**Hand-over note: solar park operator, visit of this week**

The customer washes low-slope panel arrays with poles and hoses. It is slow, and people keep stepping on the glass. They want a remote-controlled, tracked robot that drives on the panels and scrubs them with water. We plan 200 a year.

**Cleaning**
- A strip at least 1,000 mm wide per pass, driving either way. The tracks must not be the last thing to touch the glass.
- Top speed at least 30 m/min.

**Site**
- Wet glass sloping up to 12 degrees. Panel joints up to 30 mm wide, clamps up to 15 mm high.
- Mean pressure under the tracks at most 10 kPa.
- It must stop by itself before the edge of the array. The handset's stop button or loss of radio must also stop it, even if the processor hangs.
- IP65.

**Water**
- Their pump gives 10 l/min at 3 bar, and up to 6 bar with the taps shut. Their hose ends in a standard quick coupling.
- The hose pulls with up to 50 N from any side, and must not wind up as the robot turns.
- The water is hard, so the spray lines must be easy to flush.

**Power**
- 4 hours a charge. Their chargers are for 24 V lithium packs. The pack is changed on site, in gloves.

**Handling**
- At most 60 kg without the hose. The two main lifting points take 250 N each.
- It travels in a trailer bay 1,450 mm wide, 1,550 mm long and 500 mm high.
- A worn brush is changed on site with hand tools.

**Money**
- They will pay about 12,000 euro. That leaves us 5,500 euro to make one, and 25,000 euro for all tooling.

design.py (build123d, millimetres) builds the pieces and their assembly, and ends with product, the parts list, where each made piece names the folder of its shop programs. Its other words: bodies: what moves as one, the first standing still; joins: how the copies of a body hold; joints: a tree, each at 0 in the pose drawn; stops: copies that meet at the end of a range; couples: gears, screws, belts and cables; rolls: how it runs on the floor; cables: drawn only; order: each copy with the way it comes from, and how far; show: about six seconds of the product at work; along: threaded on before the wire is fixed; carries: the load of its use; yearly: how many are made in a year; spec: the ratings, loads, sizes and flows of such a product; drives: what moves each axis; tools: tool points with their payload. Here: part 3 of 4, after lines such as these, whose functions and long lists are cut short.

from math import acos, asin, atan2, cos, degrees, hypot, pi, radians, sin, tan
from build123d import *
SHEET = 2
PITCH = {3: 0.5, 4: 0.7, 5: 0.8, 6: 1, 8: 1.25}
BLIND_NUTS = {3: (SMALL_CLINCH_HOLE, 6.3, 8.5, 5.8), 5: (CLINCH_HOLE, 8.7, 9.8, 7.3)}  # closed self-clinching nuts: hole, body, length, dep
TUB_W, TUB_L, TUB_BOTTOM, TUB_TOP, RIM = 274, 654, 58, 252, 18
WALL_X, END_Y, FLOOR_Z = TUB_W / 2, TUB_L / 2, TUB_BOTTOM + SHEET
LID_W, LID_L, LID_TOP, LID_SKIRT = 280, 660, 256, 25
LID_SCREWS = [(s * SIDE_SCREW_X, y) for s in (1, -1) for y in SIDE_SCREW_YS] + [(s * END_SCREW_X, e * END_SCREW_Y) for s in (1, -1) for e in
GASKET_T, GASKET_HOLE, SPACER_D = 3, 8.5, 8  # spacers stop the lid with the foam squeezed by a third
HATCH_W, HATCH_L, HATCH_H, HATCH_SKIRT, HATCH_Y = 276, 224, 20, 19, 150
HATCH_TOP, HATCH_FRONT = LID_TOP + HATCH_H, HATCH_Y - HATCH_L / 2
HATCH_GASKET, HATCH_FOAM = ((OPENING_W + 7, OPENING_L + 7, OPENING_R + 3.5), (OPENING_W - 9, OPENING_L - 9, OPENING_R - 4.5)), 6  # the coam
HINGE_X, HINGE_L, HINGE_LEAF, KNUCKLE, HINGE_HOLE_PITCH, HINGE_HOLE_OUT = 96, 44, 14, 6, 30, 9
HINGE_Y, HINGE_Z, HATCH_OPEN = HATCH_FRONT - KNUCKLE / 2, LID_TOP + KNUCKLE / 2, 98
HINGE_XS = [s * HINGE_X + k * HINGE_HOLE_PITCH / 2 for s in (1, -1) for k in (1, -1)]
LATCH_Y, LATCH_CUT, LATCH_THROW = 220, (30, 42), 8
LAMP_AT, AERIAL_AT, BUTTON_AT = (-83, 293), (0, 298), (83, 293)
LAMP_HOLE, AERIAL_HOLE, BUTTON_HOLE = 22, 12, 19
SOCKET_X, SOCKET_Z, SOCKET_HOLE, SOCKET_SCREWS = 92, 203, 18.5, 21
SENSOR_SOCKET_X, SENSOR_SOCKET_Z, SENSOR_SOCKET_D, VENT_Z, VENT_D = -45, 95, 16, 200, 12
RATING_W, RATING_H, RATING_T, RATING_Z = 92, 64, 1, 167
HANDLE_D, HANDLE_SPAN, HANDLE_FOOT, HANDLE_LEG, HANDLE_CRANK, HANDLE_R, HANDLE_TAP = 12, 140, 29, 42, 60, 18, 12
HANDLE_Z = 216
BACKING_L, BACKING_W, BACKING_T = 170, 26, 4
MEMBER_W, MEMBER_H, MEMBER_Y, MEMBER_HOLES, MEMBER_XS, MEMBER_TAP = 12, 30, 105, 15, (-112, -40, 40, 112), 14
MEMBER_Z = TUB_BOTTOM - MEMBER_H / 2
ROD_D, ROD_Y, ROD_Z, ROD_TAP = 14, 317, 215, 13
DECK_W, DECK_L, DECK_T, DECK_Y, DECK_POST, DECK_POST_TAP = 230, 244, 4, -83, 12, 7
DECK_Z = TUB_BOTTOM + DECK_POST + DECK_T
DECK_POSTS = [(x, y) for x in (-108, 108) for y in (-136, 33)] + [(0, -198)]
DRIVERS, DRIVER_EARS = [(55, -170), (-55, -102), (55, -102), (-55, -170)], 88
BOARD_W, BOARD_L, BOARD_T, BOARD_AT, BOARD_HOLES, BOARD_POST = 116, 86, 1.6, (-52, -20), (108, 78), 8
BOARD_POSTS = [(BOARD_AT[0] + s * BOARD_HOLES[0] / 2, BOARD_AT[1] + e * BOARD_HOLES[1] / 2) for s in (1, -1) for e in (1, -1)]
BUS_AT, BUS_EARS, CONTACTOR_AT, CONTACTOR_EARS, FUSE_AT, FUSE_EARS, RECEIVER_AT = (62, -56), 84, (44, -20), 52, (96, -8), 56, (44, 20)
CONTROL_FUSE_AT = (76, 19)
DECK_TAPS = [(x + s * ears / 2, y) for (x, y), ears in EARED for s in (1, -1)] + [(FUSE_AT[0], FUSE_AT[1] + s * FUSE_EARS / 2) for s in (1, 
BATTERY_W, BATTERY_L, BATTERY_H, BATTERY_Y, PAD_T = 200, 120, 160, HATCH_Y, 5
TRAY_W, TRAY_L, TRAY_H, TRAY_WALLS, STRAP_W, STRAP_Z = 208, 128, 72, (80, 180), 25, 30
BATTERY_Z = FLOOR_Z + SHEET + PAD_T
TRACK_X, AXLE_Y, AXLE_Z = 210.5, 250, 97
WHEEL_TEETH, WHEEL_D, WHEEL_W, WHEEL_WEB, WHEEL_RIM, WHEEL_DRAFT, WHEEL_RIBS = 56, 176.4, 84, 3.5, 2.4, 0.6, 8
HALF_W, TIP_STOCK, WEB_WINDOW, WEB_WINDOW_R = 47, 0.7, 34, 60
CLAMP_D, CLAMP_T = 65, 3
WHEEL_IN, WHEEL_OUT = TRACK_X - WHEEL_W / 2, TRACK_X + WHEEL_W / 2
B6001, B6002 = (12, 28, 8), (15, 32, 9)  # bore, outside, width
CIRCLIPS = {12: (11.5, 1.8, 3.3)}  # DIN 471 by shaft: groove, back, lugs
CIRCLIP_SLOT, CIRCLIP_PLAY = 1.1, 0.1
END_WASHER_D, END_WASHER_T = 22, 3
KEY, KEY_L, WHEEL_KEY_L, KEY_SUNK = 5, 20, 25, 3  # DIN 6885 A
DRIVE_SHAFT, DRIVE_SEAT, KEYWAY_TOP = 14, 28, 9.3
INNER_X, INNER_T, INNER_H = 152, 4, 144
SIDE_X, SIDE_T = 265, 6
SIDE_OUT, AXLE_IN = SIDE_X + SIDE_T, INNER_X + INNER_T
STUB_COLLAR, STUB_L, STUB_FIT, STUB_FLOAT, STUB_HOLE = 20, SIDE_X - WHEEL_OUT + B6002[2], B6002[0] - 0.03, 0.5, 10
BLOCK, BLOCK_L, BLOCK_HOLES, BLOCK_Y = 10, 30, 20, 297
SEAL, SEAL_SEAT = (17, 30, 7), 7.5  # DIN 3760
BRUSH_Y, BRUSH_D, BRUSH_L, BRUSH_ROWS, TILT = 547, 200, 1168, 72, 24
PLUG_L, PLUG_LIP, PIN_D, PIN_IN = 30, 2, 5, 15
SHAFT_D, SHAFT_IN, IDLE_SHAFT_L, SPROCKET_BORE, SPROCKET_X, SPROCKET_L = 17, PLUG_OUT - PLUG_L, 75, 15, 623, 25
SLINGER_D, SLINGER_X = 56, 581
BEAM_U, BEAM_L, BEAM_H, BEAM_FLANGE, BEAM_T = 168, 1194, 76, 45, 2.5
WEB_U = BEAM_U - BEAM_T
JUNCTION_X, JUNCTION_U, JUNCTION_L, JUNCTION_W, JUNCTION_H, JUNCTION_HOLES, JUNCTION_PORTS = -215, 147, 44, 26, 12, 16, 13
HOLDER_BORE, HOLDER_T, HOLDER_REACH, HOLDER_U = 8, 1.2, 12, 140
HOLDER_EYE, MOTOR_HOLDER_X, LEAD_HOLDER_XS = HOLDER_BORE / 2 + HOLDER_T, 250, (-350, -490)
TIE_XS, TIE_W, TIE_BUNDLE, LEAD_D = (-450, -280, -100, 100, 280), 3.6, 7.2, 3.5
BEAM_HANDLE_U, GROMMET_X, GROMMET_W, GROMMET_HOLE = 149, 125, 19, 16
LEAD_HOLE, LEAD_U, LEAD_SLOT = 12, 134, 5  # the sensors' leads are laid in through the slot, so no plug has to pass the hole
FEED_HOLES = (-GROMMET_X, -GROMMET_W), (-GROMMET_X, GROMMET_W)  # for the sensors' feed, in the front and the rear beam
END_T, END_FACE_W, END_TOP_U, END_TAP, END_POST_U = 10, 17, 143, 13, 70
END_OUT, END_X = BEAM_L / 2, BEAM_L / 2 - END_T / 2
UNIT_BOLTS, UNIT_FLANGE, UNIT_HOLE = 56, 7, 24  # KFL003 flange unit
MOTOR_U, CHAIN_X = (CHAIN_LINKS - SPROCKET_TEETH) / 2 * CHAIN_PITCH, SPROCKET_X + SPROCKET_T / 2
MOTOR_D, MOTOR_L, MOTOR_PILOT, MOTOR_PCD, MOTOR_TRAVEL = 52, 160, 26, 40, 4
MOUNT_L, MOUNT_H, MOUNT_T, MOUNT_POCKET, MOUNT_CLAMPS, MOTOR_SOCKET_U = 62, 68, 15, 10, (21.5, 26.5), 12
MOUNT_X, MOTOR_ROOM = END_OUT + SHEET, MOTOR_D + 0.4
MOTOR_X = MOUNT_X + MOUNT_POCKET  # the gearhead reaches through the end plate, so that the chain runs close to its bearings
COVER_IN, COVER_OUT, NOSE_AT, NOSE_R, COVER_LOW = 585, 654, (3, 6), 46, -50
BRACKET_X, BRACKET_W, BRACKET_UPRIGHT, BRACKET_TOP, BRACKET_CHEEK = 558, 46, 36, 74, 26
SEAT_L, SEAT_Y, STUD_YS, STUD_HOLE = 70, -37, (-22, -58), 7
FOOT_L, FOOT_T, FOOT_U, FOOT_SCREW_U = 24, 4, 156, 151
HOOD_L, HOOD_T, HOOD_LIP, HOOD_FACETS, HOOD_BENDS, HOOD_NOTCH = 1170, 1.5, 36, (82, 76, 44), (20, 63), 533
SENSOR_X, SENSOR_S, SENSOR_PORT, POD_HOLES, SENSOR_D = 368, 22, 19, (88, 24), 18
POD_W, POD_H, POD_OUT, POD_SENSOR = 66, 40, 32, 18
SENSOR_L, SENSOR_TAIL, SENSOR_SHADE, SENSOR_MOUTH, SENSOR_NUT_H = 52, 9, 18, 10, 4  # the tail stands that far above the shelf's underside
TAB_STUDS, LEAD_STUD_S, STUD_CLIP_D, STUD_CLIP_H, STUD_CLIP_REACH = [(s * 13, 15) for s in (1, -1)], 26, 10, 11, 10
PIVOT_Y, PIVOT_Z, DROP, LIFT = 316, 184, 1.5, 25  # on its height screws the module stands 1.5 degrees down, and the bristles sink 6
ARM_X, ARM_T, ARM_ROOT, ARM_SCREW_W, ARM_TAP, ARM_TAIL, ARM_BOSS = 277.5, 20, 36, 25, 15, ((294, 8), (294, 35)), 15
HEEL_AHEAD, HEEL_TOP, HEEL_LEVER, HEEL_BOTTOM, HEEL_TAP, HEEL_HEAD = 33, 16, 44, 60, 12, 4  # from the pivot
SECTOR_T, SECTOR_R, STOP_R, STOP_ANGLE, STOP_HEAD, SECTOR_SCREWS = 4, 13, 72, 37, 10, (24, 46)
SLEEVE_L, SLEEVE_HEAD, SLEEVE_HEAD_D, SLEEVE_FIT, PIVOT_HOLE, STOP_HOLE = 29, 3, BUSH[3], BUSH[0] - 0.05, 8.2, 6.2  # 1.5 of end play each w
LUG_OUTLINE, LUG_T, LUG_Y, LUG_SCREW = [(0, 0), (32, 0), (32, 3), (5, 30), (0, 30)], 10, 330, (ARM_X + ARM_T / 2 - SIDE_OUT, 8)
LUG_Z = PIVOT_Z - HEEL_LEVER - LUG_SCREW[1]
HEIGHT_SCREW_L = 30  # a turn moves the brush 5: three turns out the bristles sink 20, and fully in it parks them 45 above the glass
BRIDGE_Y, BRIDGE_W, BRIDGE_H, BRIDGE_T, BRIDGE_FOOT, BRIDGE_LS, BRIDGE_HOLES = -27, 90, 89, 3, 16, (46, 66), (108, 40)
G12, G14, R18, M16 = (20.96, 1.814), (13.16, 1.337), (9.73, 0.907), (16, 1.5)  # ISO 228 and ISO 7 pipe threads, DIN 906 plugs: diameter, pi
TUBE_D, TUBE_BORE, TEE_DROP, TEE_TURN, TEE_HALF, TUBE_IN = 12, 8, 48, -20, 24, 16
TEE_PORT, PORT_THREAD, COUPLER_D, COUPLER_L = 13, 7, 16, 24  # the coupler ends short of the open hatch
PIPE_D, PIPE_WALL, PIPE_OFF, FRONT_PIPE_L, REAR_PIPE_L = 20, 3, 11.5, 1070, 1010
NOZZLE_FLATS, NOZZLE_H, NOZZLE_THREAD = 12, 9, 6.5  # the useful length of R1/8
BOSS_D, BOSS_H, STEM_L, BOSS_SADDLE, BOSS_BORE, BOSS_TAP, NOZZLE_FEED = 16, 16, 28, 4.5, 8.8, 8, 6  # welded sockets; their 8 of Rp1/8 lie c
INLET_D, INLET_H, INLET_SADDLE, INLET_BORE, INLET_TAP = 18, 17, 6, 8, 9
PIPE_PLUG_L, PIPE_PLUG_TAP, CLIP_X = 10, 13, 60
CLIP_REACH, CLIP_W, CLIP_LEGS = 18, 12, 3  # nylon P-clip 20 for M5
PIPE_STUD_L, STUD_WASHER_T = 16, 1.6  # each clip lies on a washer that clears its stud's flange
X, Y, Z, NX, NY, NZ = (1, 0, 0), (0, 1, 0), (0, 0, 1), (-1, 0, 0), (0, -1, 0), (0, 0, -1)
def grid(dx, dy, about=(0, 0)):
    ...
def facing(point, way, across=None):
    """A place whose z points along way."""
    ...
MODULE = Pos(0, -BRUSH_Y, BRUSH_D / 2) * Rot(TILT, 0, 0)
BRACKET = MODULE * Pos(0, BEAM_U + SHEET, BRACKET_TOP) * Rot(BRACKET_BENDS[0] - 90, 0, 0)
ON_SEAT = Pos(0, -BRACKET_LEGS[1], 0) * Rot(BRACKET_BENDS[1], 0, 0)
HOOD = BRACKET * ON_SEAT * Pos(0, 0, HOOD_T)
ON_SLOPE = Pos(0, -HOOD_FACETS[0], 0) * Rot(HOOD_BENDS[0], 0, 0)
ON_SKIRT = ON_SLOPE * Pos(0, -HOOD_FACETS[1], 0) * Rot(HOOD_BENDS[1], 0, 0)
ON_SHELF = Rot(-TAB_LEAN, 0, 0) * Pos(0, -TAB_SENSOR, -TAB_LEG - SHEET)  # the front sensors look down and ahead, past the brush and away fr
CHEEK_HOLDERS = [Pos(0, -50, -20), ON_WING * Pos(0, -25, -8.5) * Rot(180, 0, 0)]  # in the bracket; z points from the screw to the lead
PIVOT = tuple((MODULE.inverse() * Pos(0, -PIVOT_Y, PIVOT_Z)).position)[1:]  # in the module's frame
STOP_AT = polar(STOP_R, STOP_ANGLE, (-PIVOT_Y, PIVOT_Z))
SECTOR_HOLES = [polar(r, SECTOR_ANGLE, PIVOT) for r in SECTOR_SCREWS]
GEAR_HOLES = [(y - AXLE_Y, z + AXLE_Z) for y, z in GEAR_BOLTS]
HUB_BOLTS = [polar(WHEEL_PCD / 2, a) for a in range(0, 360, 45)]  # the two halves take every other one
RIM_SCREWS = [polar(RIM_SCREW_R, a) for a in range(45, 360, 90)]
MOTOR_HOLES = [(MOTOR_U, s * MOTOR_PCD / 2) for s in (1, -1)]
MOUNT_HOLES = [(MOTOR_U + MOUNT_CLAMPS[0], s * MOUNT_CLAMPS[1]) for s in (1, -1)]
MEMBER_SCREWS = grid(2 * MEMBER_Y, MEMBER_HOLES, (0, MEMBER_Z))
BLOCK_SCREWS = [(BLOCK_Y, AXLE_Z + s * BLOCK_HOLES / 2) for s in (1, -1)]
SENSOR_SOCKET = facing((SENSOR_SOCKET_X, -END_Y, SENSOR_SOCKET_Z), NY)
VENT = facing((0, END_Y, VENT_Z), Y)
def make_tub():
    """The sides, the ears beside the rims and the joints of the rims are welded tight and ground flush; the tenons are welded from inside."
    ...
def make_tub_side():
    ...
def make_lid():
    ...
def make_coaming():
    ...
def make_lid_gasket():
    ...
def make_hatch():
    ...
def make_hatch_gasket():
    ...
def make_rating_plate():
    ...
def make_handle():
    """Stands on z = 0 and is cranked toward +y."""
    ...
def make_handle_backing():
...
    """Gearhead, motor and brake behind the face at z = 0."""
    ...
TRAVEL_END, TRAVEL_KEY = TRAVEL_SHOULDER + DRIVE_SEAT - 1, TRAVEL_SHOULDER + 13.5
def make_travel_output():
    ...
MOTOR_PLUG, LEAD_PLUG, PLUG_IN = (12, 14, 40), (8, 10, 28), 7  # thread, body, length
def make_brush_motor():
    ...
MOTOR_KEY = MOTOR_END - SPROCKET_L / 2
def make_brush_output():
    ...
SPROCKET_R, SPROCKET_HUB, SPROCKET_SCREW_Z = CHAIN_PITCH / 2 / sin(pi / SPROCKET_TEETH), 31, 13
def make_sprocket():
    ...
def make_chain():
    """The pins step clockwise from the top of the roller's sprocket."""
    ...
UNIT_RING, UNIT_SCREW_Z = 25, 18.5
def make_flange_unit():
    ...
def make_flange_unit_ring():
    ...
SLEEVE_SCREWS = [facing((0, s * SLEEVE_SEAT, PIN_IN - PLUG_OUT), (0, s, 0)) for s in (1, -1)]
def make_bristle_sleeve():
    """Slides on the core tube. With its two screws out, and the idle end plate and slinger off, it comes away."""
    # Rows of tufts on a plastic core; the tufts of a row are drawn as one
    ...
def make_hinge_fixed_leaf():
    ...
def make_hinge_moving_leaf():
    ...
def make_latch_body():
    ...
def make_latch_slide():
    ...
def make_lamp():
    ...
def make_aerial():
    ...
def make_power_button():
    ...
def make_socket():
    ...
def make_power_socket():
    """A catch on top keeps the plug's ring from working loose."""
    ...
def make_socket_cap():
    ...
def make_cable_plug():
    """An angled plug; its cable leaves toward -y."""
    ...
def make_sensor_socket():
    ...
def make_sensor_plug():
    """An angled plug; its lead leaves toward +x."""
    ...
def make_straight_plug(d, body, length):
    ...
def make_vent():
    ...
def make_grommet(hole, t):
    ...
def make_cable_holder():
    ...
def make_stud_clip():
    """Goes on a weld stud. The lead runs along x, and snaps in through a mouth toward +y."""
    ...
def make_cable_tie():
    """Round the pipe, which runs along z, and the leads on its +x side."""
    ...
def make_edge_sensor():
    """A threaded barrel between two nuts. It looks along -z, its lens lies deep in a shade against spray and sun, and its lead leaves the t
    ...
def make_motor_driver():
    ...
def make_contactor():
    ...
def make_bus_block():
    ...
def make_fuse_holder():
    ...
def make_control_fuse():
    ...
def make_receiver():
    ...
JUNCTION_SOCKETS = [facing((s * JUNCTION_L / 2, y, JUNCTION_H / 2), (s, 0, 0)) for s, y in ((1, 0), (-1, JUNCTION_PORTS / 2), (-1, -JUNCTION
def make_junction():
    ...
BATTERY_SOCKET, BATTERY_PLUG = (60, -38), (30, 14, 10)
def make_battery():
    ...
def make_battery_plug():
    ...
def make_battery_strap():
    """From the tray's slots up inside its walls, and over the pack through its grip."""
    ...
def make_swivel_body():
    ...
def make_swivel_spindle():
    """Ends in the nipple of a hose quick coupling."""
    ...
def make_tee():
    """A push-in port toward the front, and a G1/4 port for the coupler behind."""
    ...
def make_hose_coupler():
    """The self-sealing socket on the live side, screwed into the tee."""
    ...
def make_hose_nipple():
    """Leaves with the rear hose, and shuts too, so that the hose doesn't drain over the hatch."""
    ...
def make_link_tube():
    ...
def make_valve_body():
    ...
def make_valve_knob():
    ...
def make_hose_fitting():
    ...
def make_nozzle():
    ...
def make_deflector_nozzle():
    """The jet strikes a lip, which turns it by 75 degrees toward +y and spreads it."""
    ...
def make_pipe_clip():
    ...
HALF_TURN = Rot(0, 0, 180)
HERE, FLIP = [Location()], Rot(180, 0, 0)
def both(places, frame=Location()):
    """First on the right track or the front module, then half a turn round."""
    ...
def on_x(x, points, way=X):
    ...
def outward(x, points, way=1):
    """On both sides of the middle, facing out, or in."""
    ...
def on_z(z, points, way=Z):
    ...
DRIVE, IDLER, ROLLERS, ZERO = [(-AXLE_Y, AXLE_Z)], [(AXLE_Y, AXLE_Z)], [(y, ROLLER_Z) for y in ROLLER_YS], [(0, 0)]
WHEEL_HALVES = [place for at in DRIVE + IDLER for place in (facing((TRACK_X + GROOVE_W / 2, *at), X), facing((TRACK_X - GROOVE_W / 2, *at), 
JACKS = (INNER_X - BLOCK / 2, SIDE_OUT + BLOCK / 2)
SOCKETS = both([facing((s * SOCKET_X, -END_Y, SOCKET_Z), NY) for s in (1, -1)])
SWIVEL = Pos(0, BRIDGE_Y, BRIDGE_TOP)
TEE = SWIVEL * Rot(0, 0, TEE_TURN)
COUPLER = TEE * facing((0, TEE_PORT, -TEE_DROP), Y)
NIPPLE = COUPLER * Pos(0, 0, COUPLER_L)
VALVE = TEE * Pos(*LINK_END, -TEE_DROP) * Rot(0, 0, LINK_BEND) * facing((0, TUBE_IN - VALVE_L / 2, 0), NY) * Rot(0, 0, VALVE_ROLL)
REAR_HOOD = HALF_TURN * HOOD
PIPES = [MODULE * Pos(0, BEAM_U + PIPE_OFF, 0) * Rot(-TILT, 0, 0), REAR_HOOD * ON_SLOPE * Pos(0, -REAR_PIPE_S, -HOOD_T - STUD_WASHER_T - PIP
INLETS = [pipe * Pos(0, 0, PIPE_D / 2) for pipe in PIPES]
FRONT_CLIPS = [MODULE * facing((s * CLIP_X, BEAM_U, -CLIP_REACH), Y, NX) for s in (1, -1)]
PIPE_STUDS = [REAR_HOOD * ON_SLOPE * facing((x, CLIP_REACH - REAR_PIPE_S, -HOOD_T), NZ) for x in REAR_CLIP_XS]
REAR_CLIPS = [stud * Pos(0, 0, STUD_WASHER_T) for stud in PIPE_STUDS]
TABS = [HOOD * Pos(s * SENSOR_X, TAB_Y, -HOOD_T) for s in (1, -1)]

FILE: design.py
TAB_SEATS = [tab * stud for tab in TABS for stud in on_z(0, TAB_STUDS, NZ)]
LEAD_STUDS = [HOOD * ON_SLOPE * facing((x, -LEAD_STUD_S, -HOOD_T), NZ, NX) for x in TIE_XS]
PODS = [REAR_HOOD * ON_SKIRT * Pos(s * SENSOR_X, -SENSOR_S) for s in (1, -1)]
SENSORS = [tab * ON_SHELF for tab in TABS] + [pod * facing((0, -POD_H / 2, POD_SENSOR), Y) for pod in PODS]
POD_SCREWS = [pod * Pos(*at, SHEET) for pod in PODS for at in grid(*POD_HOLES)]
SOCKET_BOLTS = [socket * Pos(*at) for socket in SOCKETS for at in grid(SOCKET_SCREWS, SOCKET_SCREWS)]
LEAF_HOLES = [(x, HINGE_Y - HINGE_HOLE_OUT) for x in HINGE_XS]
STEMS, BOSSES = [[pipe * seat for seat in seats] for pipe, seats in zip(PIPES, NOZZLE_SEATS)]
FEET = [(s * BRACKET_X, FOOT_SCREW_U) for s in (1, -1)]
HINGE_SCREWS = [facing((x, HATCH_FRONT - SHEET, HINGE_Z + HINGE_HOLE_OUT), NY) for x in HINGE_XS]
SPINDLE = facing((0, 0, 0), X, Z)  # the roller's own frame: its key and pins point along w
SHAFTS = [SPINDLE * Pos(0, 0, SHAFT_IN), SPINDLE * facing((0, 0, -SHAFT_IN), NZ)]
UNITS = on_x(END_OUT + SHEET, ZERO) + on_x(-END_OUT, ZERO, NX)
MOTOR = facing((MOTOR_X, MOTOR_U, 0), X)
MOTOR_SHAFT = MOTOR * Rot(0, 0, 90)
SPROCKETS = [SPINDLE * Pos(0, 0, CHAIN_X), MOTOR_SHAFT * Pos(0, 0, CHAIN_X - MOTOR_X)]
STUDS = [(s * BRACKET_X, y) for s in (1, -1) for y in STUD_YS]
REAR_MODULE, LOW_FLANGE = HALF_TURN * MODULE, BEAM_T - BEAM_H / 2
JUNCTIONS = both([Pos(JUNCTION_X, JUNCTION_U, LOW_FLANGE)], MODULE)
INNER_CHEEKS = both([Pos(BRACKET_W / 2 - SHEET - BRACKET_X, 0)], BRACKET)  # of the brackets at the idle ends
BEAM_HOLDERS = [Pos(x, HOLDER_U, LOW_FLANGE) for x in (MOTOR_HOLDER_X, *LEAD_HOLDER_XS)]
MODULE_HOLDERS = [[module * place for place in BEAM_HOLDERS] + [cheek * place * facing((0, 0, 0), NX, NY) for place in CHEEK_HOLDERS]
                  for module, cheek in zip((MODULE, REAR_MODULE), INNER_CHEEKS)]
HOLDERS, HOLDER_WALLS = sum(MODULE_HOLDERS, []), 2 * (len(BEAM_HOLDERS) * [BEAM_T] + len(CHEEK_HOLDERS) * [SHEET])
UNDER_LID = LID_TOP - SHEET

AT = {
    "Tub": HERE,
    "Tub side": both(HERE),
    "Rim nut": on_z(TUB_TOP - SHEET, LID_SCREWS, NZ),
    "Deck standoff": on_z(TUB_BOTTOM, DECK_POSTS),
    "Rating plate": [facing((0, -END_Y, RATING_Z), NY)],
    "Cross member": both([Pos(0, -MEMBER_Y, MEMBER_Z)]),
    "Floor screw": [Pos(x, y, FLOOR_Z + SHEET * (y > 0 and abs(x) < TRAY_W / 2)) for y in (-MEMBER_Y, MEMBER_Y) for x in MEMBER_XS],
    "Handle": both([facing((WALL_X, 0, HANDLE_Z), X)]) + both([Pos(0, BEAM_HANDLE_U, BEAM_H / 2)], MODULE),
    "Cross rod": both(on_x(WALL_X, [(-ROD_Y, ROD_Z), (ROD_Y, ROD_Z)])),
    "Rod screw": both(on_x(WALL_X - SHEET, [(-ROD_Y, ROD_Z), (ROD_Y, ROD_Z)], NX)),
    "Rod end screw": both(on_x(SIDE_OUT, [(-ROD_Y, ROD_Z), (ROD_Y, ROD_Z)])),
    "Deck": [Pos(0, 0, DECK_Z)],
    "Deck screw": on_z(DECK_Z, DECK_POSTS),
    "Motor driver": on_z(DECK_Z, DRIVERS),
    "Distribution block": on_z(DECK_Z, [BUS_AT]),
    "Contactor": on_z(DECK_Z, [CONTACTOR_AT]),
    "Fuse holder": [Pos(*FUSE_AT, DECK_Z) * Rot(0, 0, 90)],
    "Gear screw": on_z(DECK_Z + 3, DECK_TAPS),
    "Control fuse": on_z(DECK_Z, [CONTROL_FUSE_AT]),
    "Receiver": on_z(DECK_Z, [RECEIVER_AT]),
    "Board standoff": on_z(DECK_Z, BOARD_POSTS),
    "Controller board": on_z(DECK_Z + BOARD_POST, [BOARD_AT]),
    "Board screw": on_z(DECK_Z + BOARD_POST + BOARD_T, BOARD_POSTS),
    "Battery tray": [Pos(0, BATTERY_Y, FLOOR_Z)],
    "Battery pad": [Pos(0, BATTERY_Y, FLOOR_Z + SHEET)],
    "Battery": [Pos(0, BATTERY_Y, BATTERY_Z)],
    "Battery strap": [Pos(0, BATTERY_Y, FLOOR_Z)],
    "Battery plug": [Pos(0, BATTERY_Y, BATTERY_Z) * Pos(*BATTERY_SOCKET, BATTERY_H)],
    "Socket": SOCKETS[::2],
    "Signal socket": SOCKETS[1::2],
    "Socket nut": [bolt * Pos(0, 0, -SHEET) * FLIP for bolt in SOCKET_BOLTS],
    "Socket screw": [bolt * Pos(0, 0, 2.5) for bolt in SOCKET_BOLTS],
    "Socket cap": SOCKETS[1:2],
    "Cable plug": [SOCKETS[0], SOCKETS[2] * HALF_TURN],
    "Signal plug": [SOCKETS[3] * HALF_TURN],
    "Sensor socket": [SENSOR_SOCKET],
    "Sensor socket nut": [SENSOR_SOCKET * Pos(0, 0, -SHEET) * FLIP],
    "Sensor plug": [SENSOR_SOCKET * HALF_TURN],
    "Vent": [VENT],
    "Vent nut": [VENT * Pos(0, 0, -SHEET) * FLIP],
    "Lid gasket": [Pos(0, 0, TUB_TOP)],
    "Lid spacer": on_z(TUB_TOP, LID_SCREWS),
    "Lid": [Pos(0, 0, LID_TOP)],
    "Lid screw": on_z(LID_TOP, LID_SCREWS),
    "Coaming": [Pos(0, HATCH_Y, LID_TOP)],
    "Hatch": [Pos(0, HATCH_Y, HATCH_TOP)],
    "Hatch gasket": [Pos(0, HATCH_Y, HATCH_TOP - SHEET - HATCH_FOAM)],
    "Hinge fixed leaf": [Pos(s * HINGE_X, HINGE_Y, HINGE_Z) for s in (1, -1)],
    "Hinge moving leaf": [Pos(s * HINGE_X, HINGE_Y, HINGE_Z) * Rot(90, 0, 0) for s in (1, -1)],
    "Leaf nut": on_z(UNDER_LID, LEAF_HOLES, NZ),
    "Leaf screw": on_z(LID_TOP + SHEET, LEAF_HOLES),
    "Hinge screw": HINGE_SCREWS,
    "Hinge nut": [screw * Pos(0, 0, -2 * SHEET) * FLIP for screw in HINGE_SCREWS],
    "Latch body": [Pos(0, LATCH_Y, HATCH_TOP)],
    "Latch slide": [Pos(0, LATCH_Y, HATCH_TOP)],
    "Lamp": on_z(LID_TOP, [LAMP_AT]),
    "Lamp nut": on_z(UNDER_LID, [LAMP_AT], NZ),
    "Aerial": on_z(LID_TOP, [AERIAL_AT]),
    "Aerial nut": on_z(UNDER_LID, [AERIAL_AT], NZ),
    "Power button": on_z(LID_TOP, [BUTTON_AT]),
    "Button nut": on_z(UNDER_LID, [BUTTON_AT], NZ),
    "Swivel bridge": [Pos(0, BRIDGE_Y, LID_TOP)],
    "Bridge nut": on_z(UNDER_LID, grid(*BRIDGE_HOLES, (0, BRIDGE_Y)), NZ),
    "Bridge screw": on_z(LID_TOP + BRIDGE_T, grid(*BRIDGE_HOLES, (0, BRIDGE_Y))),
    "Swivel body": [SWIVEL * Rot(0, 0, 30)],
    "Swivel spindle": [SWIVEL],
    "Tee": [TEE],
    "Hose nipple": [NIPPLE],
    "Hose coupler": [COUPLER],
    "Link tube": [TEE * Pos(0, 0, -TEE_DROP)],
    "Valve body": [VALVE],
    "Valve knob": [VALVE * facing((0, 0, 0), X, Z)],
    "Travel motor": both(on_x(WALL_X - SHEET, DRIVE)),
    "Travel output": both(on_x(WALL_X - SHEET, DRIVE)),
    "Seal carrier": both(on_x(WALL_X, DRIVE)),
    "Shaft seal": both(on_x(INNER_X - SEAL_SEAT, DRIVE)),  # its lip faces the wet side
    "Gearhead screw": both(on_x(AXLE_IN, GEAR_HOLES)),
    "Inner plate": both(on_x(INNER_X, ZERO)),
    "Member screw": both(on_x(AXLE_IN, MEMBER_SCREWS)),
    "Side plate": both(on_x(SIDE_X, ZERO)),
    "Stop lug": both([facing((SIDE_OUT, y, LUG_Z), NY) for y in (-LUG_Y, LUG_Y + LUG_T)]),
    "Wheel key": both([facing((WALL_X - SHEET + TRAVEL_KEY, DRIVE_SHAFT / 2 - KEY_SUNK - AXLE_Y, AXLE_Z), Y)]),
    "Drive hub": both(on_x(WHEEL_IN, DRIVE)),
    "Hub washer": both(on_x(WHEEL_IN + DRIVE_SEAT, DRIVE)),
    "Hub screw": both(on_x(WHEEL_IN + DRIVE_SEAT + END_WASHER_T, DRIVE)),
    "Stub axle": both(on_x(SIDE_X - STUB_L, DRIVE)),
    "Idler hub": both(on_x(WHEEL_IN, IDLER)),
    "Idler axle": both(on_x(AXLE_IN, IDLER)),
    "Idler spacer": both(on_x(WHEEL_IN, IDLER, NX) + on_x(WHEEL_OUT, IDLER)),
    "Wheel half": both(WHEEL_HALVES),
    "Wheel rim": both([half * Pos(0, 0, HALF_W) for half in WHEEL_HALVES]),
    "Rim screw": both([half * Pos(*at, HALF_W + SHEET) for half in WHEEL_HALVES for at in RIM_SCREWS]),
    "Clamp ring": both([half * Pos(0, 0, WHEEL_WEB) for half in WHEEL_HALVES]),
    "Wheel screw": both([half * Pos(*at, WHEEL_WEB + CLAMP_T) for half in WHEEL_HALVES for at in HUB_BOLTS[::2]]),
    "Wheel bearing inner": (wheel_bearings := both(on_x(WHEEL_OUT - B6002[2], DRIVE + IDLER) + on_x(WHEEL_IN + B6002[2], IDLER, NX))),
    "Wheel bearing outer": wheel_bearings,
    "Axle nut": both(on_x(INNER_X, IDLER, NX)),
    "Axle shoe": both(on_x(SIDE_OUT, IDLER)),
    "Axle washer": (axle_washers := both(on_x(SIDE_OUT, DRIVE) + on_x(SIDE_OUT + BLOCK, IDLER))),
    "Axle bolt": [washer * Pos(0, 0, 1.6) for washer in axle_washers[::2]],
    "Idler bolt": [washer * Pos(0, 0, 1.6) for washer in axle_washers[1::2]],
    "Tension block": both(on_x(INNER_X, [(BLOCK_Y, AXLE_Z)], NX) + on_x(SIDE_OUT, [(BLOCK_Y, AXLE_Z)])),
    "Block screw": both(on_x(AXLE_IN, BLOCK_SCREWS) + on_x(SIDE_X, BLOCK_SCREWS, NX)),
    "Jack screw": both([facing((x, BLOCK_Y + BLOCK / 2, AXLE_Z), Y, Z) for x in JACKS]),  # both face the open end of the track
    "Road roller": both(on_x(WHEEL_IN, ROLLERS)),
    "Roller axle": both(on_x(AXLE_IN, ROLLERS)),
    "Roller bearing inner": (roller_bearings := both([place for at in ROLLERS for place in on_x(WHEEL_OUT - B6001[2], [at]) + on_x(WHEEL_IN + B6001[2], [at], NX)])),
    "Roller bearing outer": roller_bearings,
    "Roller circlip": both([place for at in ROLLERS for place in on_x(WHEEL_OUT + 2 * CIRCLIP_PLAY, [at]) + on_x(WHEEL_IN - 2 * CIRCLIP_PLAY, [at], NX)]),
    "Roller screw": both(on_x(INNER_X, ROLLERS, NX) + on_x(SIDE_OUT, ROLLERS)),
    "Track belt": both(on_x(TRACK_X, [(0, AXLE_Z)])),
    "Height screw": both([facing((s * (SIDE_OUT + LUG_SCREW[0]), HEEL_HEAD + HEIGHT_SCREW_L - PIVOT_Y - HEEL_AHEAD, PIVOT_Z - HEEL_LEVER), Y) for s in (1, -1)]),
    "Height nut": both([facing((s * (SIDE_OUT + LUG_SCREW[0]), -LUG_Y, PIVOT_Z - HEEL_LEVER), Y) for s in (1, -1)]),
    "Pivot sleeve": both(outward(SIDE_OUT, [(-PIVOT_Y, PIVOT_Z)])),
    "Pivot screw": both(outward(SIDE_OUT + SLEEVE_L + SLEEVE_HEAD, [(-PIVOT_Y, PIVOT_Z)])),
    "Stop screw": both(outward(SIDE_OUT, [STOP_AT])),
    "Arm nut": both(outward(SIDE_X, [(-PIVOT_Y, PIVOT_Z)], -1)),
    "Stop nut": both(outward(SIDE_X, [STOP_AT], -1)),
    "Arm": both(on_x(ARM_X, ZERO) + on_x(-ARM_X - ARM_T, ZERO), MODULE),
    "Heel screw": both([heel_seat(s * (ARM_X + ARM_T / 2)) for s in (1, -1)], MODULE),
    "Sector": both(on_x(ARM_X - SECTOR_T, ZERO) + on_x(-ARM_X, ZERO), MODULE),
    "Sector washer": both(outward(ARM_X + ARM_T, SECTOR_HOLES), MODULE),
    "Sector screw": both(outward(ARM_X + ARM_T + 0.8, SECTOR_HOLES), MODULE),
    "Pivot bush": both([place for pair in zip(outward(ARM_X + ARM_T, [PIVOT]), outward(ARM_X - SECTOR_T, [PIVOT], -1)) for place in pair], MODULE),
    "Arm screw": both([facing((x, WEB_U, w), NY) for x, w in ARM_SCREWS], MODULE),
    "Front beam": [MODULE],
    "Rear beam": [REAR_MODULE],
    "Beam nut": both([facing((x, WEB_U, w), NY) for x, w in BRACKET_SCREWS], MODULE),
    "Grommet": [module * on_web(*at) for module, feed in zip((MODULE, REAR_MODULE), FEED_HOLES) for at in ((GROMMET_X, GROMMET_W), feed)],
    "Lead grommet": both([Pos(-BRACKET_X, LEAD_U, BEAM_H / 2)], MODULE),
    "Junction": JUNCTIONS,
    "Junction screw": both(on_z(-BEAM_H / 2, JUNCTION_SCREWS, NZ), MODULE),
    "Junction nut": both(on_z(LOW_FLANGE + JUNCTION_H, JUNCTION_SCREWS), MODULE),
    "Lead plug": [junction * socket for junction in JUNCTIONS for socket in JUNCTION_SOCKETS],
    "Cable holder": HOLDERS,
    "Holder screw": [holder * Pos(0, 0, -wall) * FLIP for holder, wall in zip(HOLDERS, HOLDER_WALLS)],
    "Holder nut": [holder * Pos(0, 0, 2 * HOLDER_T) for holder in HOLDERS],
    "Cable tie": [PIPES[1] * facing((x, 0, 0), X, NY) for x in TIE_XS],
    "Hood bracket": both([Pos(s * BRACKET_X, 0) for s in (1, -1)], BRACKET),
    "Bracket seat": both([Pos(s * BRACKET_X, 0) for s in (1, -1)], BRACKET * ON_SEAT),
    "Bracket foot": both(on_z(BEAM_H / 2, FEET), MODULE),
    "Foot nut": both(on_z(BEAM_H / 2 - BEAM_T, FEET, NZ), MODULE),
    "Foot screw": both(on_z(BEAM_H / 2 + FOOT_T, FEET), MODULE),
    "Bracket screw": both([on_web(x, w) * Pos(0, 0, SHEET) for x, w in BRACKET_SCREWS], MODULE),
    "Hood": both([HOOD]),
    "Hood stud": both(on_z(-HOOD_T, STUDS, NZ), HOOD),
    "Hood washer": both(on_z(-HOOD_T - SHEET, STUDS, NZ), HOOD),
    "Hood nut": both(on_z(-HOOD_T - SHEET - 1, STUDS, NZ), HOOD),
    "Sensor tab": TABS,
    "Sensor stud": TAB_SEATS + LEAD_STUDS,
    "Tab washer": [seat * Pos(0, 0, SHEET) for seat in TAB_SEATS],
    "Tab nut": [seat * Pos(0, 0, SHEET + 1) for seat in TAB_SEATS],
    "Stud clip": LEAD_STUDS,
    "Sensor pod": PODS,
    "Pod grommet": [pod * Pos(0, 0, SHEET) for pod in PODS],
    "Pod screw": POD_SCREWS,
    "Pod nut": [screw * Pos(0, 0, -SHEET - HOOD_T) * FLIP for screw in POD_SCREWS],
    "Edge sensor": SENSORS,
    "Sensor nut": [sensor * side for sensor in SENSORS for side in (Pos(0, 0, SHEET), FLIP)],
    "End plate": both(on_x(END_OUT - END_T, ZERO) + on_x(-END_OUT, ZERO), MODULE),
    "End screw": both([facing((x, END_TOP_U, w), (0, 0, w)) for x, w in grid(2 * END_X, BEAM_H)], MODULE),
    "Core tube": both([SPINDLE], MODULE),
    "Core plug": both(SHAFTS, MODULE),
    "Drive shaft": both(SHAFTS[:1], MODULE),
    "Idle shaft": both(SHAFTS[1:], MODULE),
    "Core pin": both([shaft * facing((0, 0, PLUG_L - PIN_IN), X) for shaft in SHAFTS], MODULE),
    "Bristle sleeve": both([SPINDLE * Rot(0, 0, -TILT)], MODULE),
    "Sleeve screw": both([SPINDLE * screw for screw in SLEEVE_SCREWS], MODULE),
    "Slinger": both(outward(SLINGER_X, ZERO), MODULE),
    "Flange unit": both(UNITS, MODULE),
    "Flange unit ring": both(UNITS, MODULE),
    "Ring set screw": both([unit * facing((0, SHAFT_R + 4, UNIT_SCREW_Z), Y) for unit in UNITS], MODULE),
    "Unit screw": both([unit * Pos(s * UNIT_BOLTS / 2, 0, UNIT_FLANGE) for unit in UNITS for s in (1, -1)], MODULE),
    "Brush motor": both([MOTOR], MODULE),
    "Brush output": both([MOTOR_SHAFT], MODULE),
    "Motor plug": both([MOTOR * facing((MOTOR_SOCKET_U, 0, -MOTOR_L), NZ)], MODULE),
    "Motor mount": both(on_x(MOUNT_X, ZERO), MODULE),
    "Motor screw": both(on_x(MOUNT_X + MOUNT_T, MOTOR_HOLES), MODULE),
    "Mount washer": both(on_x(MOUNT_X + MOUNT_T, MOUNT_HOLES), MODULE),
    "Mount screw": both(on_x(MOUNT_X + MOUNT_T + 1, MOUNT_HOLES), MODULE),
    "Sprocket key": both([shaft * facing((SPROCKET_BORE / 2 - KEY_SUNK, 0, z), X, Z) for shaft, z in ((SPINDLE, SPROCKET_X + SPROCKET_L / 2), (MOTOR_SHAFT, MOTOR_KEY))], MODULE),
    "Sprocket": both(SPROCKETS, MODULE),

    "Sprocket set screw": both([sprocket * facing((0, SPROCKET_BORE / 2 + 8, SPROCKET_SCREW_Z), Y) for sprocket in SPROCKETS], MODULE),
    "Chain": both(on_x(CHAIN_X, ZERO), MODULE),
    "Cover back": both(on_x(END_OUT, ZERO), MODULE),
    "Cover post": both(on_x(END_OUT, [(END_POST_U, 0)]), MODULE),
    "Cover band": both(on_x(COVER_IN, ZERO), MODULE),
    "Cover face": both(on_x(COVER_IN, ZERO), MODULE),
    "Cover screw": both([on_web(END_X, s * END_FACE_W) * Pos(0, 0, SHEET) for s in (1, -1)] + on_x(COVER_OUT, [(END_POST_U, 0)]), MODULE),
    "Front spray pipe": PIPES[:1],
    "Rear spray pipe": PIPES[1:],
    "Pipe inlet": INLETS,
    "Pipe plug": [pipe * place for pipe, length in zip(PIPES, (FRONT_PIPE_L, REAR_PIPE_L)) for place in outward(length / 2, ZERO)],
    "Hose fitting": [inlet * Pos(0, 0, INLET_H) for inlet in INLETS],
    "Nozzle stem": STEMS,
    "Deflector nozzle": [stem * Pos(0, 0, STEM_L) for stem in STEMS],
    "Nozzle boss": BOSSES,
    "Nozzle": [boss * Pos(0, 0, BOSS_H) for boss in BOSSES],
    "Pipe clip": FRONT_CLIPS + REAR_CLIPS,
    "Clip washer": [clip * Pos(0, 0, CLIP_LEGS) for clip in FRONT_CLIPS + REAR_CLIPS],
    "Clip screw": [clip * Pos(0, 0, CLIP_LEGS + 1) for clip in FRONT_CLIPS],
    "Clip nut": [clip * Pos(0, 0, -BEAM_T) * FLIP for clip in FRONT_CLIPS] + [clip * Pos(0, 0, CLIP_LEGS + 1) for clip in REAR_CLIPS],
    "Pipe stud": PIPE_STUDS,
    "Stud washer": PIPE_STUDS,
    "Handle backing": (backings := both(on_x(WALL_X - SHEET, [(0, HANDLE_Z)], NX)) + both(on_z(BEAM_H / 2 - BEAM_T, [(0, BEAM_HANDLE_U)], NZ), MODULE)),
    "Handle screw": [strip * Pos(s * HANDLE_SPAN / 2, 0, BACKING_T) for strip in backings for s in (1, -1)],
}

if __name__ == "__main__":
    def copies(name, piece):
        return [place * piece for place in AT[name]]

    assembly = Compound(children=[
        *copies("Tub", make_tub()),  # Tub
        *copies("Tub side", make_tub_side()),  # Tub side
        *copies("Rim nut", make_blind_nut(5)),  # Rim nut
        *copies("Deck standoff", make_blind_standoff()),  # Deck standoff
        *copies("Rating plate", make_rating_plate()),  # Rating plate
        *copies("Cross member", make_cross_member()),  # Cross member
        *copies("Floor screw", make_button_screw(5, 14)),  # Floor screw
        *copies("Handle", make_handle()),  # Handle
        *copies("Cross rod", make_cross_rod()),  # Cross rod
        *copies("Rod screw", make_button_screw(5, 12)),  # Rod screw
        *copies("Rod end screw", make_sunk_screw(5, 16)),  # Rod end screw
        *copies("Deck", make_deck()),  # Deck
        *copies("Deck screw", make_button_screw(4, 10)),  # Deck screw
        *copies("Motor driver", make_motor_driver()),  # Motor driver
        *copies("Distribution block", make_bus_block()),  # Distribution block
        *copies("Contactor", make_contactor()),  # Contactor
        *copies("Fuse holder", make_fuse_holder()),  # Fuse holder
        *copies("Gear screw", make_button_screw(4, 8)),  # Gear screw
        *copies("Control fuse", make_control_fuse()),  # Control fuse
        *copies("Receiver", make_receiver()),  # Receiver
        *copies("Board standoff", make_standoff(3, BOARD_POST, 6, 6)),  # Board standoff
        *copies("Controller board", make_controller_board()),  # Controller board
        *copies("Board screw", make_button_screw(3, 6)),  # Board screw
        *copies("Battery tray", make_battery_tray()),  # Battery tray
        *copies("Battery pad", make_battery_pad()),  # Battery pad
        *copies("Battery", make_battery()),  # Battery
        *copies("Battery strap", make_battery_strap()),  # Battery strap
        *copies("Battery plug", make_battery_plug()),  # Battery plug
        *copies("Socket", make_power_socket()),  # Socket
        *copies("Signal socket", make_socket()),  # Signal socket
        *copies("Socket nut", make_blind_nut(3)),  # Socket nut
        *copies("Socket screw", make_button_screw(3, 8)),  # Socket screw
        *copies("Socket cap", make_socket_cap()),  # Socket cap
        *copies("Cable plug", make_cable_plug()),  # Cable plug
        *copies("Signal plug", make_cable_plug()),  # Signal plug
        *copies("Sensor socket", make_sensor_socket()),  # Sensor socket
        *copies("Sensor socket nut", make_nut(SENSOR_SOCKET_D, 19, 3)),  # Sensor socket nut
        *copies("Sensor plug", make_sensor_plug()),  # Sensor plug
        *copies("Vent", make_vent()),  # Vent
        *copies("Vent nut", make_nut(VENT_D, 15, 3)),  # Vent nut
        *copies("Lid gasket", make_lid_gasket()),  # Lid gasket
        *copies("Lid spacer", make_washer(5.3, SPACER_D, UNDER_LID - TUB_TOP)),  # Lid spacer
        *copies("Lid", make_lid()),  # Lid
        *copies("Lid screw", make_button_screw(5, 12)),  # Lid screw
        *copies("Coaming", make_coaming()),  # Coaming
        *copies("Hatch", make_hatch()),  # Hatch
        *copies("Hatch gasket", make_hatch_gasket()),  # Hatch gasket
        *copies("Hinge fixed leaf", make_hinge_fixed_leaf()),  # Hinge fixed leaf
        *copies("Hinge moving leaf", make_hinge_moving_leaf()),  # Hinge moving leaf
        *copies("Leaf nut", make_blind_nut(3)),  # Leaf nut
        *copies("Leaf screw", make_sunk_screw(3, 8)),  # Leaf screw
        *copies("Hinge screw", make_sunk_screw(3, 10)),  # Hinge screw
        *copies("Hinge nut", make_nut(3, lock=True)),  # Hinge nut
        *copies("Latch body", make_latch_body()),  # Latch body
        *copies("Latch slide", make_latch_slide()),  # Latch slide
        *copies("Lamp", make_lamp()),  # Lamp
        *copies("Lamp nut", make_nut(LAMP_HOLE, 25, 4)),  # Lamp nut
        *copies("Aerial", make_aerial()),  # Aerial
        *copies("Aerial nut", make_nut(AERIAL_HOLE, 17, 4)),  # Aerial nut
        *copies("Power button", make_power_button()),  # Power button
        *copies("Button nut", make_nut(BUTTON_HOLE, 22, 3)),  # Button nut
        *copies("Swivel bridge", make_swivel_bridge()),  # Swivel bridge
        *copies("Bridge nut", make_blind_nut(5)),  # Bridge nut
        *copies("Bridge screw", make_cap_screw(5, 10)),  # Bridge screw
        *copies("Swivel body", make_swivel_body()),  # Swivel body
        *copies("Swivel spindle", make_swivel_spindle()),  # Swivel spindle
        *copies("Tee", make_tee()),  # Tee
        *copies("Hose nipple", make_hose_nipple()),  # Hose nipple
        *copies("Hose coupler", make_hose_coupler()),  # Hose coupler
        *copies("Link tube", make_link_tube()),  # Link tube
        *copies("Valve body", make_valve_body()),  # Valve body
        *copies("Valve knob", make_valve_knob()),  # Valve knob
        *copies("Travel motor", make_travel_motor()),  # Travel motor
        *copies("Travel output", make_travel_output()),  # Travel output
        *copies("Seal carrier", make_seal_carrier()),  # Seal carrier
        *copies("Shaft seal", make_shaft_seal()),  # Shaft seal
        *copies("Gearhead screw", make_cap_screw(5, 30)),  # Gearhead screw
        *copies("Inner plate", make_inner_plate()),  # Inner plate
        *copies("Member screw", make_button_screw(6, 16)),  # Member screw
        *copies("Side plate", make_side_plate()),  # Side plate
        *copies("Stop lug", make_stop_lug()),  # Stop lug
        *copies("Wheel key", make_key(WHEEL_KEY_L)),  # Wheel key
        *copies("Drive hub", make_drive_hub()),  # Drive hub
        *copies("Hub washer", make_hub_washer()),  # Hub washer
        *copies("Hub screw", make_cap_screw(5, 16)),  # Hub screw
        *copies("Stub axle", make_stub_axle()),  # Stub axle
        *copies("Idler hub", make_idler_hub()),  # Idler hub
        *copies("Idler axle", make_idler_axle()),  # Idler axle
        *copies("Idler spacer", make_idler_spacer()),  # Idler spacer
        *copies("Wheel half", make_wheel_half()),  # Wheel half
        *copies("Wheel rim", make_wheel_rim()),  # Wheel rim
        *copies("Rim screw", make_sunk_screw(3, 12)),  # Rim screw
        *copies("Clamp ring", make_clamp_ring()),  # Clamp ring
        *copies("Wheel screw", make_button_screw(5, 14)),  # Wheel screw
        *copies("Wheel bearing inner", make_inner_ring(B6002)),  # Wheel bearing inner
        *copies("Wheel bearing outer", make_outer_ring(B6002)),  # Wheel bearing outer
        *copies("Axle nut", make_axle_nut()),  # Axle nut
        *copies("Axle shoe", make_axle_shoe()),  # Axle shoe
        *copies("Axle washer", make_washer(8.4, 16, 1.6)),  # Axle washer
        *copies("Axle bolt", make_hex_bolt(8, 20)),  # Axle bolt
        *copies("Idler bolt", make_hex_bolt(8, 140)),  # Idler bolt
        *copies("Tension block", make_tension_block()),  # Tension block
        *copies("Block screw", make_button_screw(4, 12)),  # Block screw
        *copies("Jack screw", make_cap_screw(5, 35)),  # Jack screw
        *copies("Road roller", make_road_roller()),  # Road roller
        *copies("Roller axle", make_roller_axle()),  # Roller axle
        *copies("Roller bearing inner", make_inner_ring(B6001)),  # Roller bearing inner
        *copies("Roller bearing outer", make_outer_ring(B6001)),  # Roller bearing outer
        *copies("Roller circlip", make_circlip(B6001[0])),  # Roller circlip
        *copies("Roller screw", make_button_screw(6, 16)),  # Roller screw
        *copies("Track belt", make_track_belt()),  # Track belt
        *copies("Height screw", make_hex_bolt(6, HEIGHT_SCREW_L)),  # Height screw
        *copies("Height nut", make_nut(6)),  # Height nut
        *copies("Pivot sleeve", make_pivot_sleeve()),  # Pivot sleeve
        *copies("Pivot screw", make_sunk_screw(8, 45)),  # Pivot screw
        *copies("Stop screw", make_cap_screw(6, 16)),  # Stop screw
        *copies("Arm nut", make_pivot_nut()),  # Arm nut
        *copies("Stop nut", make_nut(6, lock=True)),  # Stop nut
        *copies("Arm", make_arm()),  # Arm
        *copies("Heel screw", make_hex_bolt(6, 10)),  # Heel screw
        *copies("Sector", make_sector()),  # Sector
        *copies("Sector washer", make_washer(4.3, 9, 0.8)),  # Sector washer
        *copies("Sector screw", make_button_screw(4, 25)),  # Sector screw
        *copies("Pivot bush", make_bush()),  # Pivot bush
        *copies("Arm screw", make_cap_screw(6, 16)),  # Arm screw
        *copies("Front beam", make_front_beam()),  # Front beam
        *copies("Rear beam", make_rear_beam()),  # Rear beam
        *copies("Beam nut", make_clinch_nut()),  # Beam nut
        *copies("Grommet", make_grommet(GROMMET_HOLE, BEAM_T)),  # Grommet
        *copies("Lead grommet", make_grommet(LEAD_HOLE, BEAM_T)),  # Lead grommet
        *copies("Junction", make_junction()),  # Junction
        *copies("Junction screw", make_button_screw(3, 20)),  # Junction screw
        *copies("Junction nut", make_nut(3, lock=True)),  # Junction nut
        *copies("Lead plug", make_straight_plug(*LEAD_PLUG)),  # Lead plug
        *copies("Cable holder", make_cable_holder()),  # Cable holder
        *copies("Holder screw", make_button_screw(4, 12)),  # Holder screw
        *copies("Holder nut", make_nut(4, lock=True)),  # Holder nut
        *copies("Cable tie", make_cable_tie()),  # Cable tie
        *copies("Hood bracket", make_hood_bracket()),  # Hood bracket
        *copies("Bracket seat", make_bracket_seat()),  # Bracket seat
        *copies("Bracket foot", make_bracket_foot()),  # Bracket foot
        *copies("Foot nut", make_clinch_nut()),  # Foot nut
        *copies("Foot screw", make_button_screw(5, 10)),  # Foot screw
        *copies("Bracket screw", make_button_screw(5, 8)),  # Bracket screw
        *copies("Hood", make_hood()),  # Hood
        *copies("Hood stud", make_weld_stud()),  # Hood stud
        *copies("Hood washer", make_washer(5.3, 10, 1)),  # Hood washer
        *copies("Hood nut", make_nut(5, lock=True)),  # Hood nut
        *copies("Sensor tab", make_sensor_tab()),  # Sensor tab
        *copies("Sensor stud", make_weld_stud()),  # Sensor stud
        *copies("Tab washer", make_washer(5.3, 10, 1)),  # Tab washer
        *copies("Tab nut", make_nut(5, lock=True)),  # Tab nut
        *copies("Stud clip", make_stud_clip()),  # Stud clip
        *copies("Sensor pod", make_sensor_pod()),  # Sensor pod
        *copies("Pod grommet", make_grommet(LEAD_HOLE, SHEET)),  # Pod grommet
        *copies("Pod screw", make_button_screw(3, 8)),  # Pod screw
        *copies("Pod nut", make_nut(3, lock=True)),  # Pod nut
        *copies("Edge sensor", make_edge_sensor()),  # Edge sensor
        *copies("Sensor nut", make_nut(SENSOR_D, 22, SENSOR_NUT_H)),  # Sensor nut
        *copies("End plate", make_end_plate()),  # End plate
        *copies("End screw", make_cap_screw(5, 10)),  # End screw
        *copies("Core tube", make_core_tube()),  # Core tube
        *copies("Core plug", make_core_plug()),  # Core plug
        *copies("Drive shaft", make_drive_shaft()),  # Drive shaft
        *copies("Idle shaft", make_idle_shaft()),  # Idle shaft
        *copies("Core pin", make_spring_pin()),  # Core pin
        *copies("Bristle sleeve", make_bristle_sleeve()),  # Bristle sleeve
        *copies("Sleeve screw", make_button_screw(5, 16)),  # Sleeve screw
        *copies("Slinger", make_slinger()),  # Slinger
        *copies("Flange unit", make_flange_unit()),  # Flange unit
        *copies("Flange unit ring", make_flange_unit_ring()),  # Flange unit ring
        *copies("Ring set screw", make_set_screw(4, 4)),  # Ring set screw
        *copies("Unit screw", make_cap_screw(6, 16)),  # Unit screw
        *copies("Brush motor", make_brush_motor()),  # Brush motor
        *copies("Brush output", make_brush_output()),  # Brush output
        *copies("Motor plug", make_straight_plug(*MOTOR_PLUG)),  # Motor plug
        *copies("Motor mount", make_motor_mount()),  # Motor mount
        *copies("Motor screw", make_sunk_screw(5, 12)),  # Motor screw
        *copies("Mount washer", make_washer(5.3, 10, 1)),  # Mount washer
        *copies("Mount screw", make_cap_screw(5, 30)),  # Mount screw
        *copies("Sprocket key", make_key(KEY_L)),  # Sprocket key
        *copies("Sprocket", make_sprocket()),  # Sprocket
        *copies("Sprocket set screw", make_set_screw(5, 8)),  # Sprocket set screw
        *copies("Chain", make_chain()),  # Chain
        *copies("Cover back", make_cover_back()),  # Cover back
        *copies("Cover post", make_standoff(5, COVER_OUT - SHEET - END_OUT, 8, 12)),  # Cover post
        *copies("Cover band", make_cover_band()),  # Cover band
        *copies("Cover face", make_cover_face()),  # Cover face
        *copies("Cover screw", make_button_screw(5, 12)),  # Cover screw
        *copies("Front spray pipe", make_front_spray_pipe()),  # Front spray pipe
        *copies("Rear spray pipe", make_rear_spray_pipe()),  # Rear spray pipe
        *copies("Pipe inlet", make_pipe_inlet()),  # Pipe inlet
        *copies("Pipe plug", make_set_screw(M16[0], PIPE_PLUG_L)),  # Pipe plug
        *copies("Hose fitting", make_hose_fitting()),  # Hose fitting
        *copies("Nozzle stem", make_nozzle_stem()),  # Nozzle stem
        *copies("Deflector nozzle", make_deflector_nozzle()),  # Deflector nozzle
        *copies("Nozzle boss", make_nozzle_boss()),  # Nozzle boss
        *copies("Nozzle", make_nozzle()),  # Nozzle
        *copies("Pipe clip", make_pipe_clip()),  # Pipe clip
        *copies("Clip washer", make_washer(5.3, 10, 1)),  # Clip washer
        *copies("Clip screw", make_button_screw(5, 16)),  # Clip screw
        *copies("Clip nut", make_nut(5, lock=True)),  # Clip nut
        *copies("Pipe stud", make_weld_stud(PIPE_STUD_L)),  # Pipe stud
        *copies("Stud washer", make_washer(8.4, 16, STUD_WASHER_T)),  # Stud washer
        *copies("Handle backing", make_handle_backing()),  # Handle backing
        *copies("Handle screw", make_button_screw(6, 16)),  # Handle screw
    ])


# ======== The product
AL_SHEET, AL_BAR, AL_PROFILE, STAINLESS = "aluminium 5052-H32", "aluminium 6061-T6", "aluminium 6063-T6", "stainless steel 303"
GREY, WHITE = "#4b4f58 paint", "#e2e4e8 paint"
TRAVEL_UNIT = "brushless planetary gear motor 24 V 150 W, 50:1, 65 rpm, 16.6 N m, Hall sensors, stainless shaft for 10 N m of tilt, spring-applied brake 24 V 6 W 1 N m"
BRUSH_UNIT = "brushless planetary gear motor 24 V 150 W, 10:1, 300 rpm, 4.3 N m, Hall sensors, stainless shaft, keyed socket, IP65"
FLANGE_UNIT = "self-aligning oval flanged bearing unit KFL003, shaft 17, bolts 56 apart, sealed"
SWIVEL_UNIT = "rotary union G1/2 with quick-coupling nipple, ball bearing and seal, 10 bar"
VALVE_UNIT = "push-in hand ball valve for 12 mm tube, quarter turn, 10 bar"
HINGE, LATCH = "friction torque hinge 44 x 28 x 2, 0.35 N m, stainless", "flush sprung slam latch, sealed, with flange gasket, snap-in, cut-out 30 x 42"
POWER_POLES, SIGNAL_POLES = "3 poles of 20 A and 5 of 2 A", "4 poles of 5 A"  # their keys differ


def made(material, finish):
    return {"material": material, "finish": finish}


def fastener(name):
    return {"bought": name, "material": "stainless steel 304", "finish": "stainless steel"}


def bought(name, material, finish, grams, *threads, **more):
    return {"bought": name, "material": material, "finish": finish, "grams": grams, **({"threads": list(threads)} if threads else {}), **more}


def male(d, pitch, start, end):
    return {"male": True, "d": d, "pitch": pitch, "from": list(start), "to": list(end)}


def female(d, pitch, start, end):
    return {**male(d, pitch, start, end), "male": False}


def bearing(name):
    """With a rubber seal on each side."""
    return {**fastener(name), "material": "stainless steel 420"}


def blind_nut(d, grams):
    return bought(f"self-clinching blind nut M{d}, closed end", "stainless steel 303", "stainless steel", grams, female(d, PITCH[d], (0, 0, -0.9), (0, 0, BLIND_NUTS[d][3])))


def circlip(d, grams):
    return bought(f"shaft circlip DIN 471 {d} x 1, groove {CIRCLIPS[d][0]} x {CIRCLIP_SLOT}", "stainless spring steel 301", "stainless steel", grams, flexible=True)


WELD_STUD = bought("capacitor-discharge weld stud M5 x 12, AlMg3", AL_SHEET, "aluminium", 0.6, male(5, 0.8, (0, 0, 2), (0, 0, 12)))
NOZZLE_MALE = male(*R18, (0, 0, 0), (0, 0, -NOZZLE_THREAD))
# Screws without a lock nut are set with thread locker. Pipe threads, and what is screwed against the box's walls and floor, are bedded in sealant
PIECES = {
    "Tub": made(AL_SHEET, GREY),
    "Tub side": made(AL_SHEET, GREY),
    "Rim nut": blind_nut(5, 3.4),
    "Deck standoff": bought("self-clinching standoff M4 x 12, blind", "stainless steel 303", "stainless steel", 3,
                            female(4, 0.7, (0, 0, DECK_POST), (0, 0, DECK_POST - DECK_POST_TAP))),
    "Rating plate": made(AL_SHEET, "#3c3f44 paint"),
    "Cross member": made(AL_BAR, GREY),
    "Floor screw": fastener("ISO7380 M5x14"),
    "Handle": made(AL_PROFILE, "aluminium"),
    "Cross rod": made(AL_BAR, GREY),
    "Rod screw": fastener("ISO7380 M5x12"),
    "Rod end screw": fastener("ISO10642 M5x16"),
    "Deck": made(AL_SHEET, "aluminium"),
    "Deck screw": fastener("ISO7380 M4x10"),
    "Motor driver": bought("brushless motor driver 24 V, 15 A rated, current limit set to 16 A, Hall inputs, input 1000 uF, 30 mA idle", "aluminium", "black anodised aluminium", 150),
    "Distribution block": bought("two-pole distribution block 100 A, four ways with 20 A mini blade fuses and one with 3 A", "PA6", "black plastic", 65),
    "Contactor": bought("DC contactor 24 V coil 2 W, 80 A, with auxiliary contact", "PA6", "black plastic", 90),
    "Fuse holder": bought("MIDI fuse holder with 70 A fuse", "PA6", "red plastic", 35),
    "Gear screw": fastener("ISO7380 M4x8"),
    "Control fuse": bought("mini blade fuse holder with 3 A fuse, self-adhesive", "PA6", "black plastic", 8),
    "Receiver": bought("radio receiver 2.4 GHz, 5 V, serial output, with a stop relay 24 V 2 A that opens on stop and on loss of radio", "ABS", "black plastic", 25),
    "Board standoff": bought("male-female hexagon standoff M3 x 8 + 6, 5.5 across flats, brass", "brass", "brass", 1.8, male(3, 0.5, (0, 0, -0.75), (0, 0, -6)),
                             female(3, 0.5, (0, 0, BOARD_POST), (0, 0, 2))),
    "Controller board": made("FR4", "green"),
    "Board screw": fastener("ISO7380 M3x6"),
    "Battery tray": made(AL_SHEET, "aluminium"),
    "Battery pad": made("foam", "black foam"),
    "Battery": bought("lithium-ion battery pack 24 V 30 Ah, 80 A, with protection board and thermistor", "ABS", "#2b3a55 plastic", 5000),
    "Battery strap": bought("hook-and-loop webbing strap 25 mm", "webbing", "black fabric", 20, flexible=True),
    "Battery plug": bought("QS8 battery plug, keyed, anti-spark, 110 A", "PA6", "black plastic", 25),
    "Socket": bought(f"flanged circular panel socket IP67 with gasket, {POWER_POLES}, keyed", "zinc", "grey metal", 22, male(20, 1, (0, 0, 13), (0, 0, 3))),
    "Signal socket": bought(f"flanged circular panel socket IP67 with gasket, {SIGNAL_POLES}, keyed", "zinc", "grey metal", 20, male(20, 1, (0, 0, 13), (0, 0, 3))),
    "Socket nut": blind_nut(3, 1.8),
    "Socket screw": fastener("ISO7380 M3x8"),
    "Socket cap": bought("screw cap for circular socket", "PA6", "black plastic", 4, female(20, 1, (0, 0, 4), (0, 0, 13))),
    "Cable plug": bought(f"angled circular cable plug IP67, {POWER_POLES}, keyed, with cord grip", "PA6", "black plastic", 28, female(20, 1, (0, 0, 4), (0, 0, 13))),
    "Signal plug": bought(f"angled circular cable plug IP67, {SIGNAL_POLES}, keyed, with cord grip", "PA6", "black plastic", 25, female(20, 1, (0, 0, 4), (0, 0, 13))),
    "Sensor socket": bought("M12 panel socket IP67 with gasket, 4 poles, A-coded, mounting thread M16 x 1.5", "brass", "nickel", 14,
                            male(*M16, (0, 0, 0), (0, 0, -15)), female(12, 1, (0, 0, 4), (0, 0, -5))),
    "Sensor socket nut": bought("panel nut M16 x 1.5", "brass", "nickel", 3, female(*M16, (0, 0, 0), (0, 0, 3))),
    "Sensor plug": bought("angled M12 plug IP67, 4 poles, A-coded, moulded on its lead", "TPU", "black plastic", 10, male(12, 1, (0, 0, 4), (0, 0, -5))),
    "Vent": bought("pressure-equalising vent M12 x 1.5 with ePTFE membrane and gasket, IP67", "PA6", "black plastic", 2, male(VENT_D, 1.5, (0, 0, 0), (0, 0, -10))),
    "Vent nut": bought("panel nut M12 x 1.5", "PA6", "black plastic", 0.5, female(VENT_D, 1.5, (0, 0, 0), (0, 0, 3))),
    "Lid gasket": made("foam", "black foam"),
    "Lid spacer": bought("round spacer M5 x 2, plain, outside 8", "aluminium", "aluminium", 0.15),
    "Lid": made(AL_SHEET, GREY),
    "Lid screw": fastener("ISO7380 M5x12"),
    "Coaming": made(AL_SHEET, GREY),
    "Hatch": made(AL_SHEET, GREY),
    "Hatch gasket": made("foam", "black foam"),
    "Hinge fixed leaf": bought(HINGE, "stainless steel 304", "stainless steel", 14),
    "Hinge moving leaf": bought(HINGE, "stainless steel 304", "stainless steel", 10),
    "Leaf nut": blind_nut(3, 1.8),
    "Leaf screw": fastener("ISO10642 M3x8"),
    "Hinge screw": fastener("ISO10642 M3x10"),
    "Hinge nut": fastener("ISO10511 M3"),
    "Latch body": bought(LATCH, "PA6", "black plastic", 14),
    "Latch slide": bought(LATCH, "PA6", "black plastic", 8),
    "Lamp": bought("dome signal lamp 22 mm, LED, 24 V 0.5 W, green, IP65", "PC", "#5fe08a plastic", 20, male(LAMP_HOLE, 1, (0, 0, 0), (0, 0, -30))),
    "Lamp nut": bought("panel nut M22 x 1", "brass", "nickel", 5, female(LAMP_HOLE, 1, (0, 0, 0), (0, 0, 4))),
    "Aerial": bought("puck aerial 2.4 GHz, screw mount, IP67", "ABS", "black plastic", 40, male(AERIAL_HOLE, 1, (0, 0, 0), (0, 0, -14))),
    "Aerial nut": bought("panel nut M12 x 1", "brass", "nickel", 5, female(AERIAL_HOLE, 1, (0, 0, 0), (0, 0, 4))),
    "Power button": bought("latching push switch 19 mm, 24 V 5 A, green ring light, IP67", "stainless steel 304", "stainless steel", 22,
                           male(BUTTON_HOLE, 1, (0, 0, 0), (0, 0, -32))),
    "Button nut": bought("panel nut M19 x 1", "brass", "nickel", 3, female(BUTTON_HOLE, 1, (0, 0, 0), (0, 0, 3))),
    "Swivel bridge": made(AL_SHEET, WHITE),
    "Bridge nut": blind_nut(5, 3.4),
    "Bridge screw": fastener("ISO4762 M5x10"),
    "Swivel body": bought(SWIVEL_UNIT, "stainless steel 304", "stainless steel", 140, male(*G12, (0, 0, 0), (0, 0, -17))),
    "Swivel spindle": bought(SWIVEL_UNIT, "stainless steel 304", "stainless steel", 75),
    "Tee": bought("tee G1/2 female, run G1/4 female and push-in for 12 mm tube, 10 bar", "brass", "nickel", 125, female(*G12, (0, 0, -BRIDGE_T), (0, 0, -20)),
                  female(*G14, (0, TEE_PORT, -TEE_DROP), (0, TEE_PORT - PORT_THREAD - 1, -TEE_DROP))),
    "Hose nipple": bought("quick-connect hose nipple, self-sealing, bore 5, push-in for 12 mm tube, 10 bar", "brass", "nickel", 32),
    "Hose coupler": bought("quick-connect hose socket G1/4, self-sealing, bore 5, with ball lock, 10 bar", "brass", "nickel", 30, male(*G14, (0, 0, 0), (0, 0, -PORT_THREAD))),
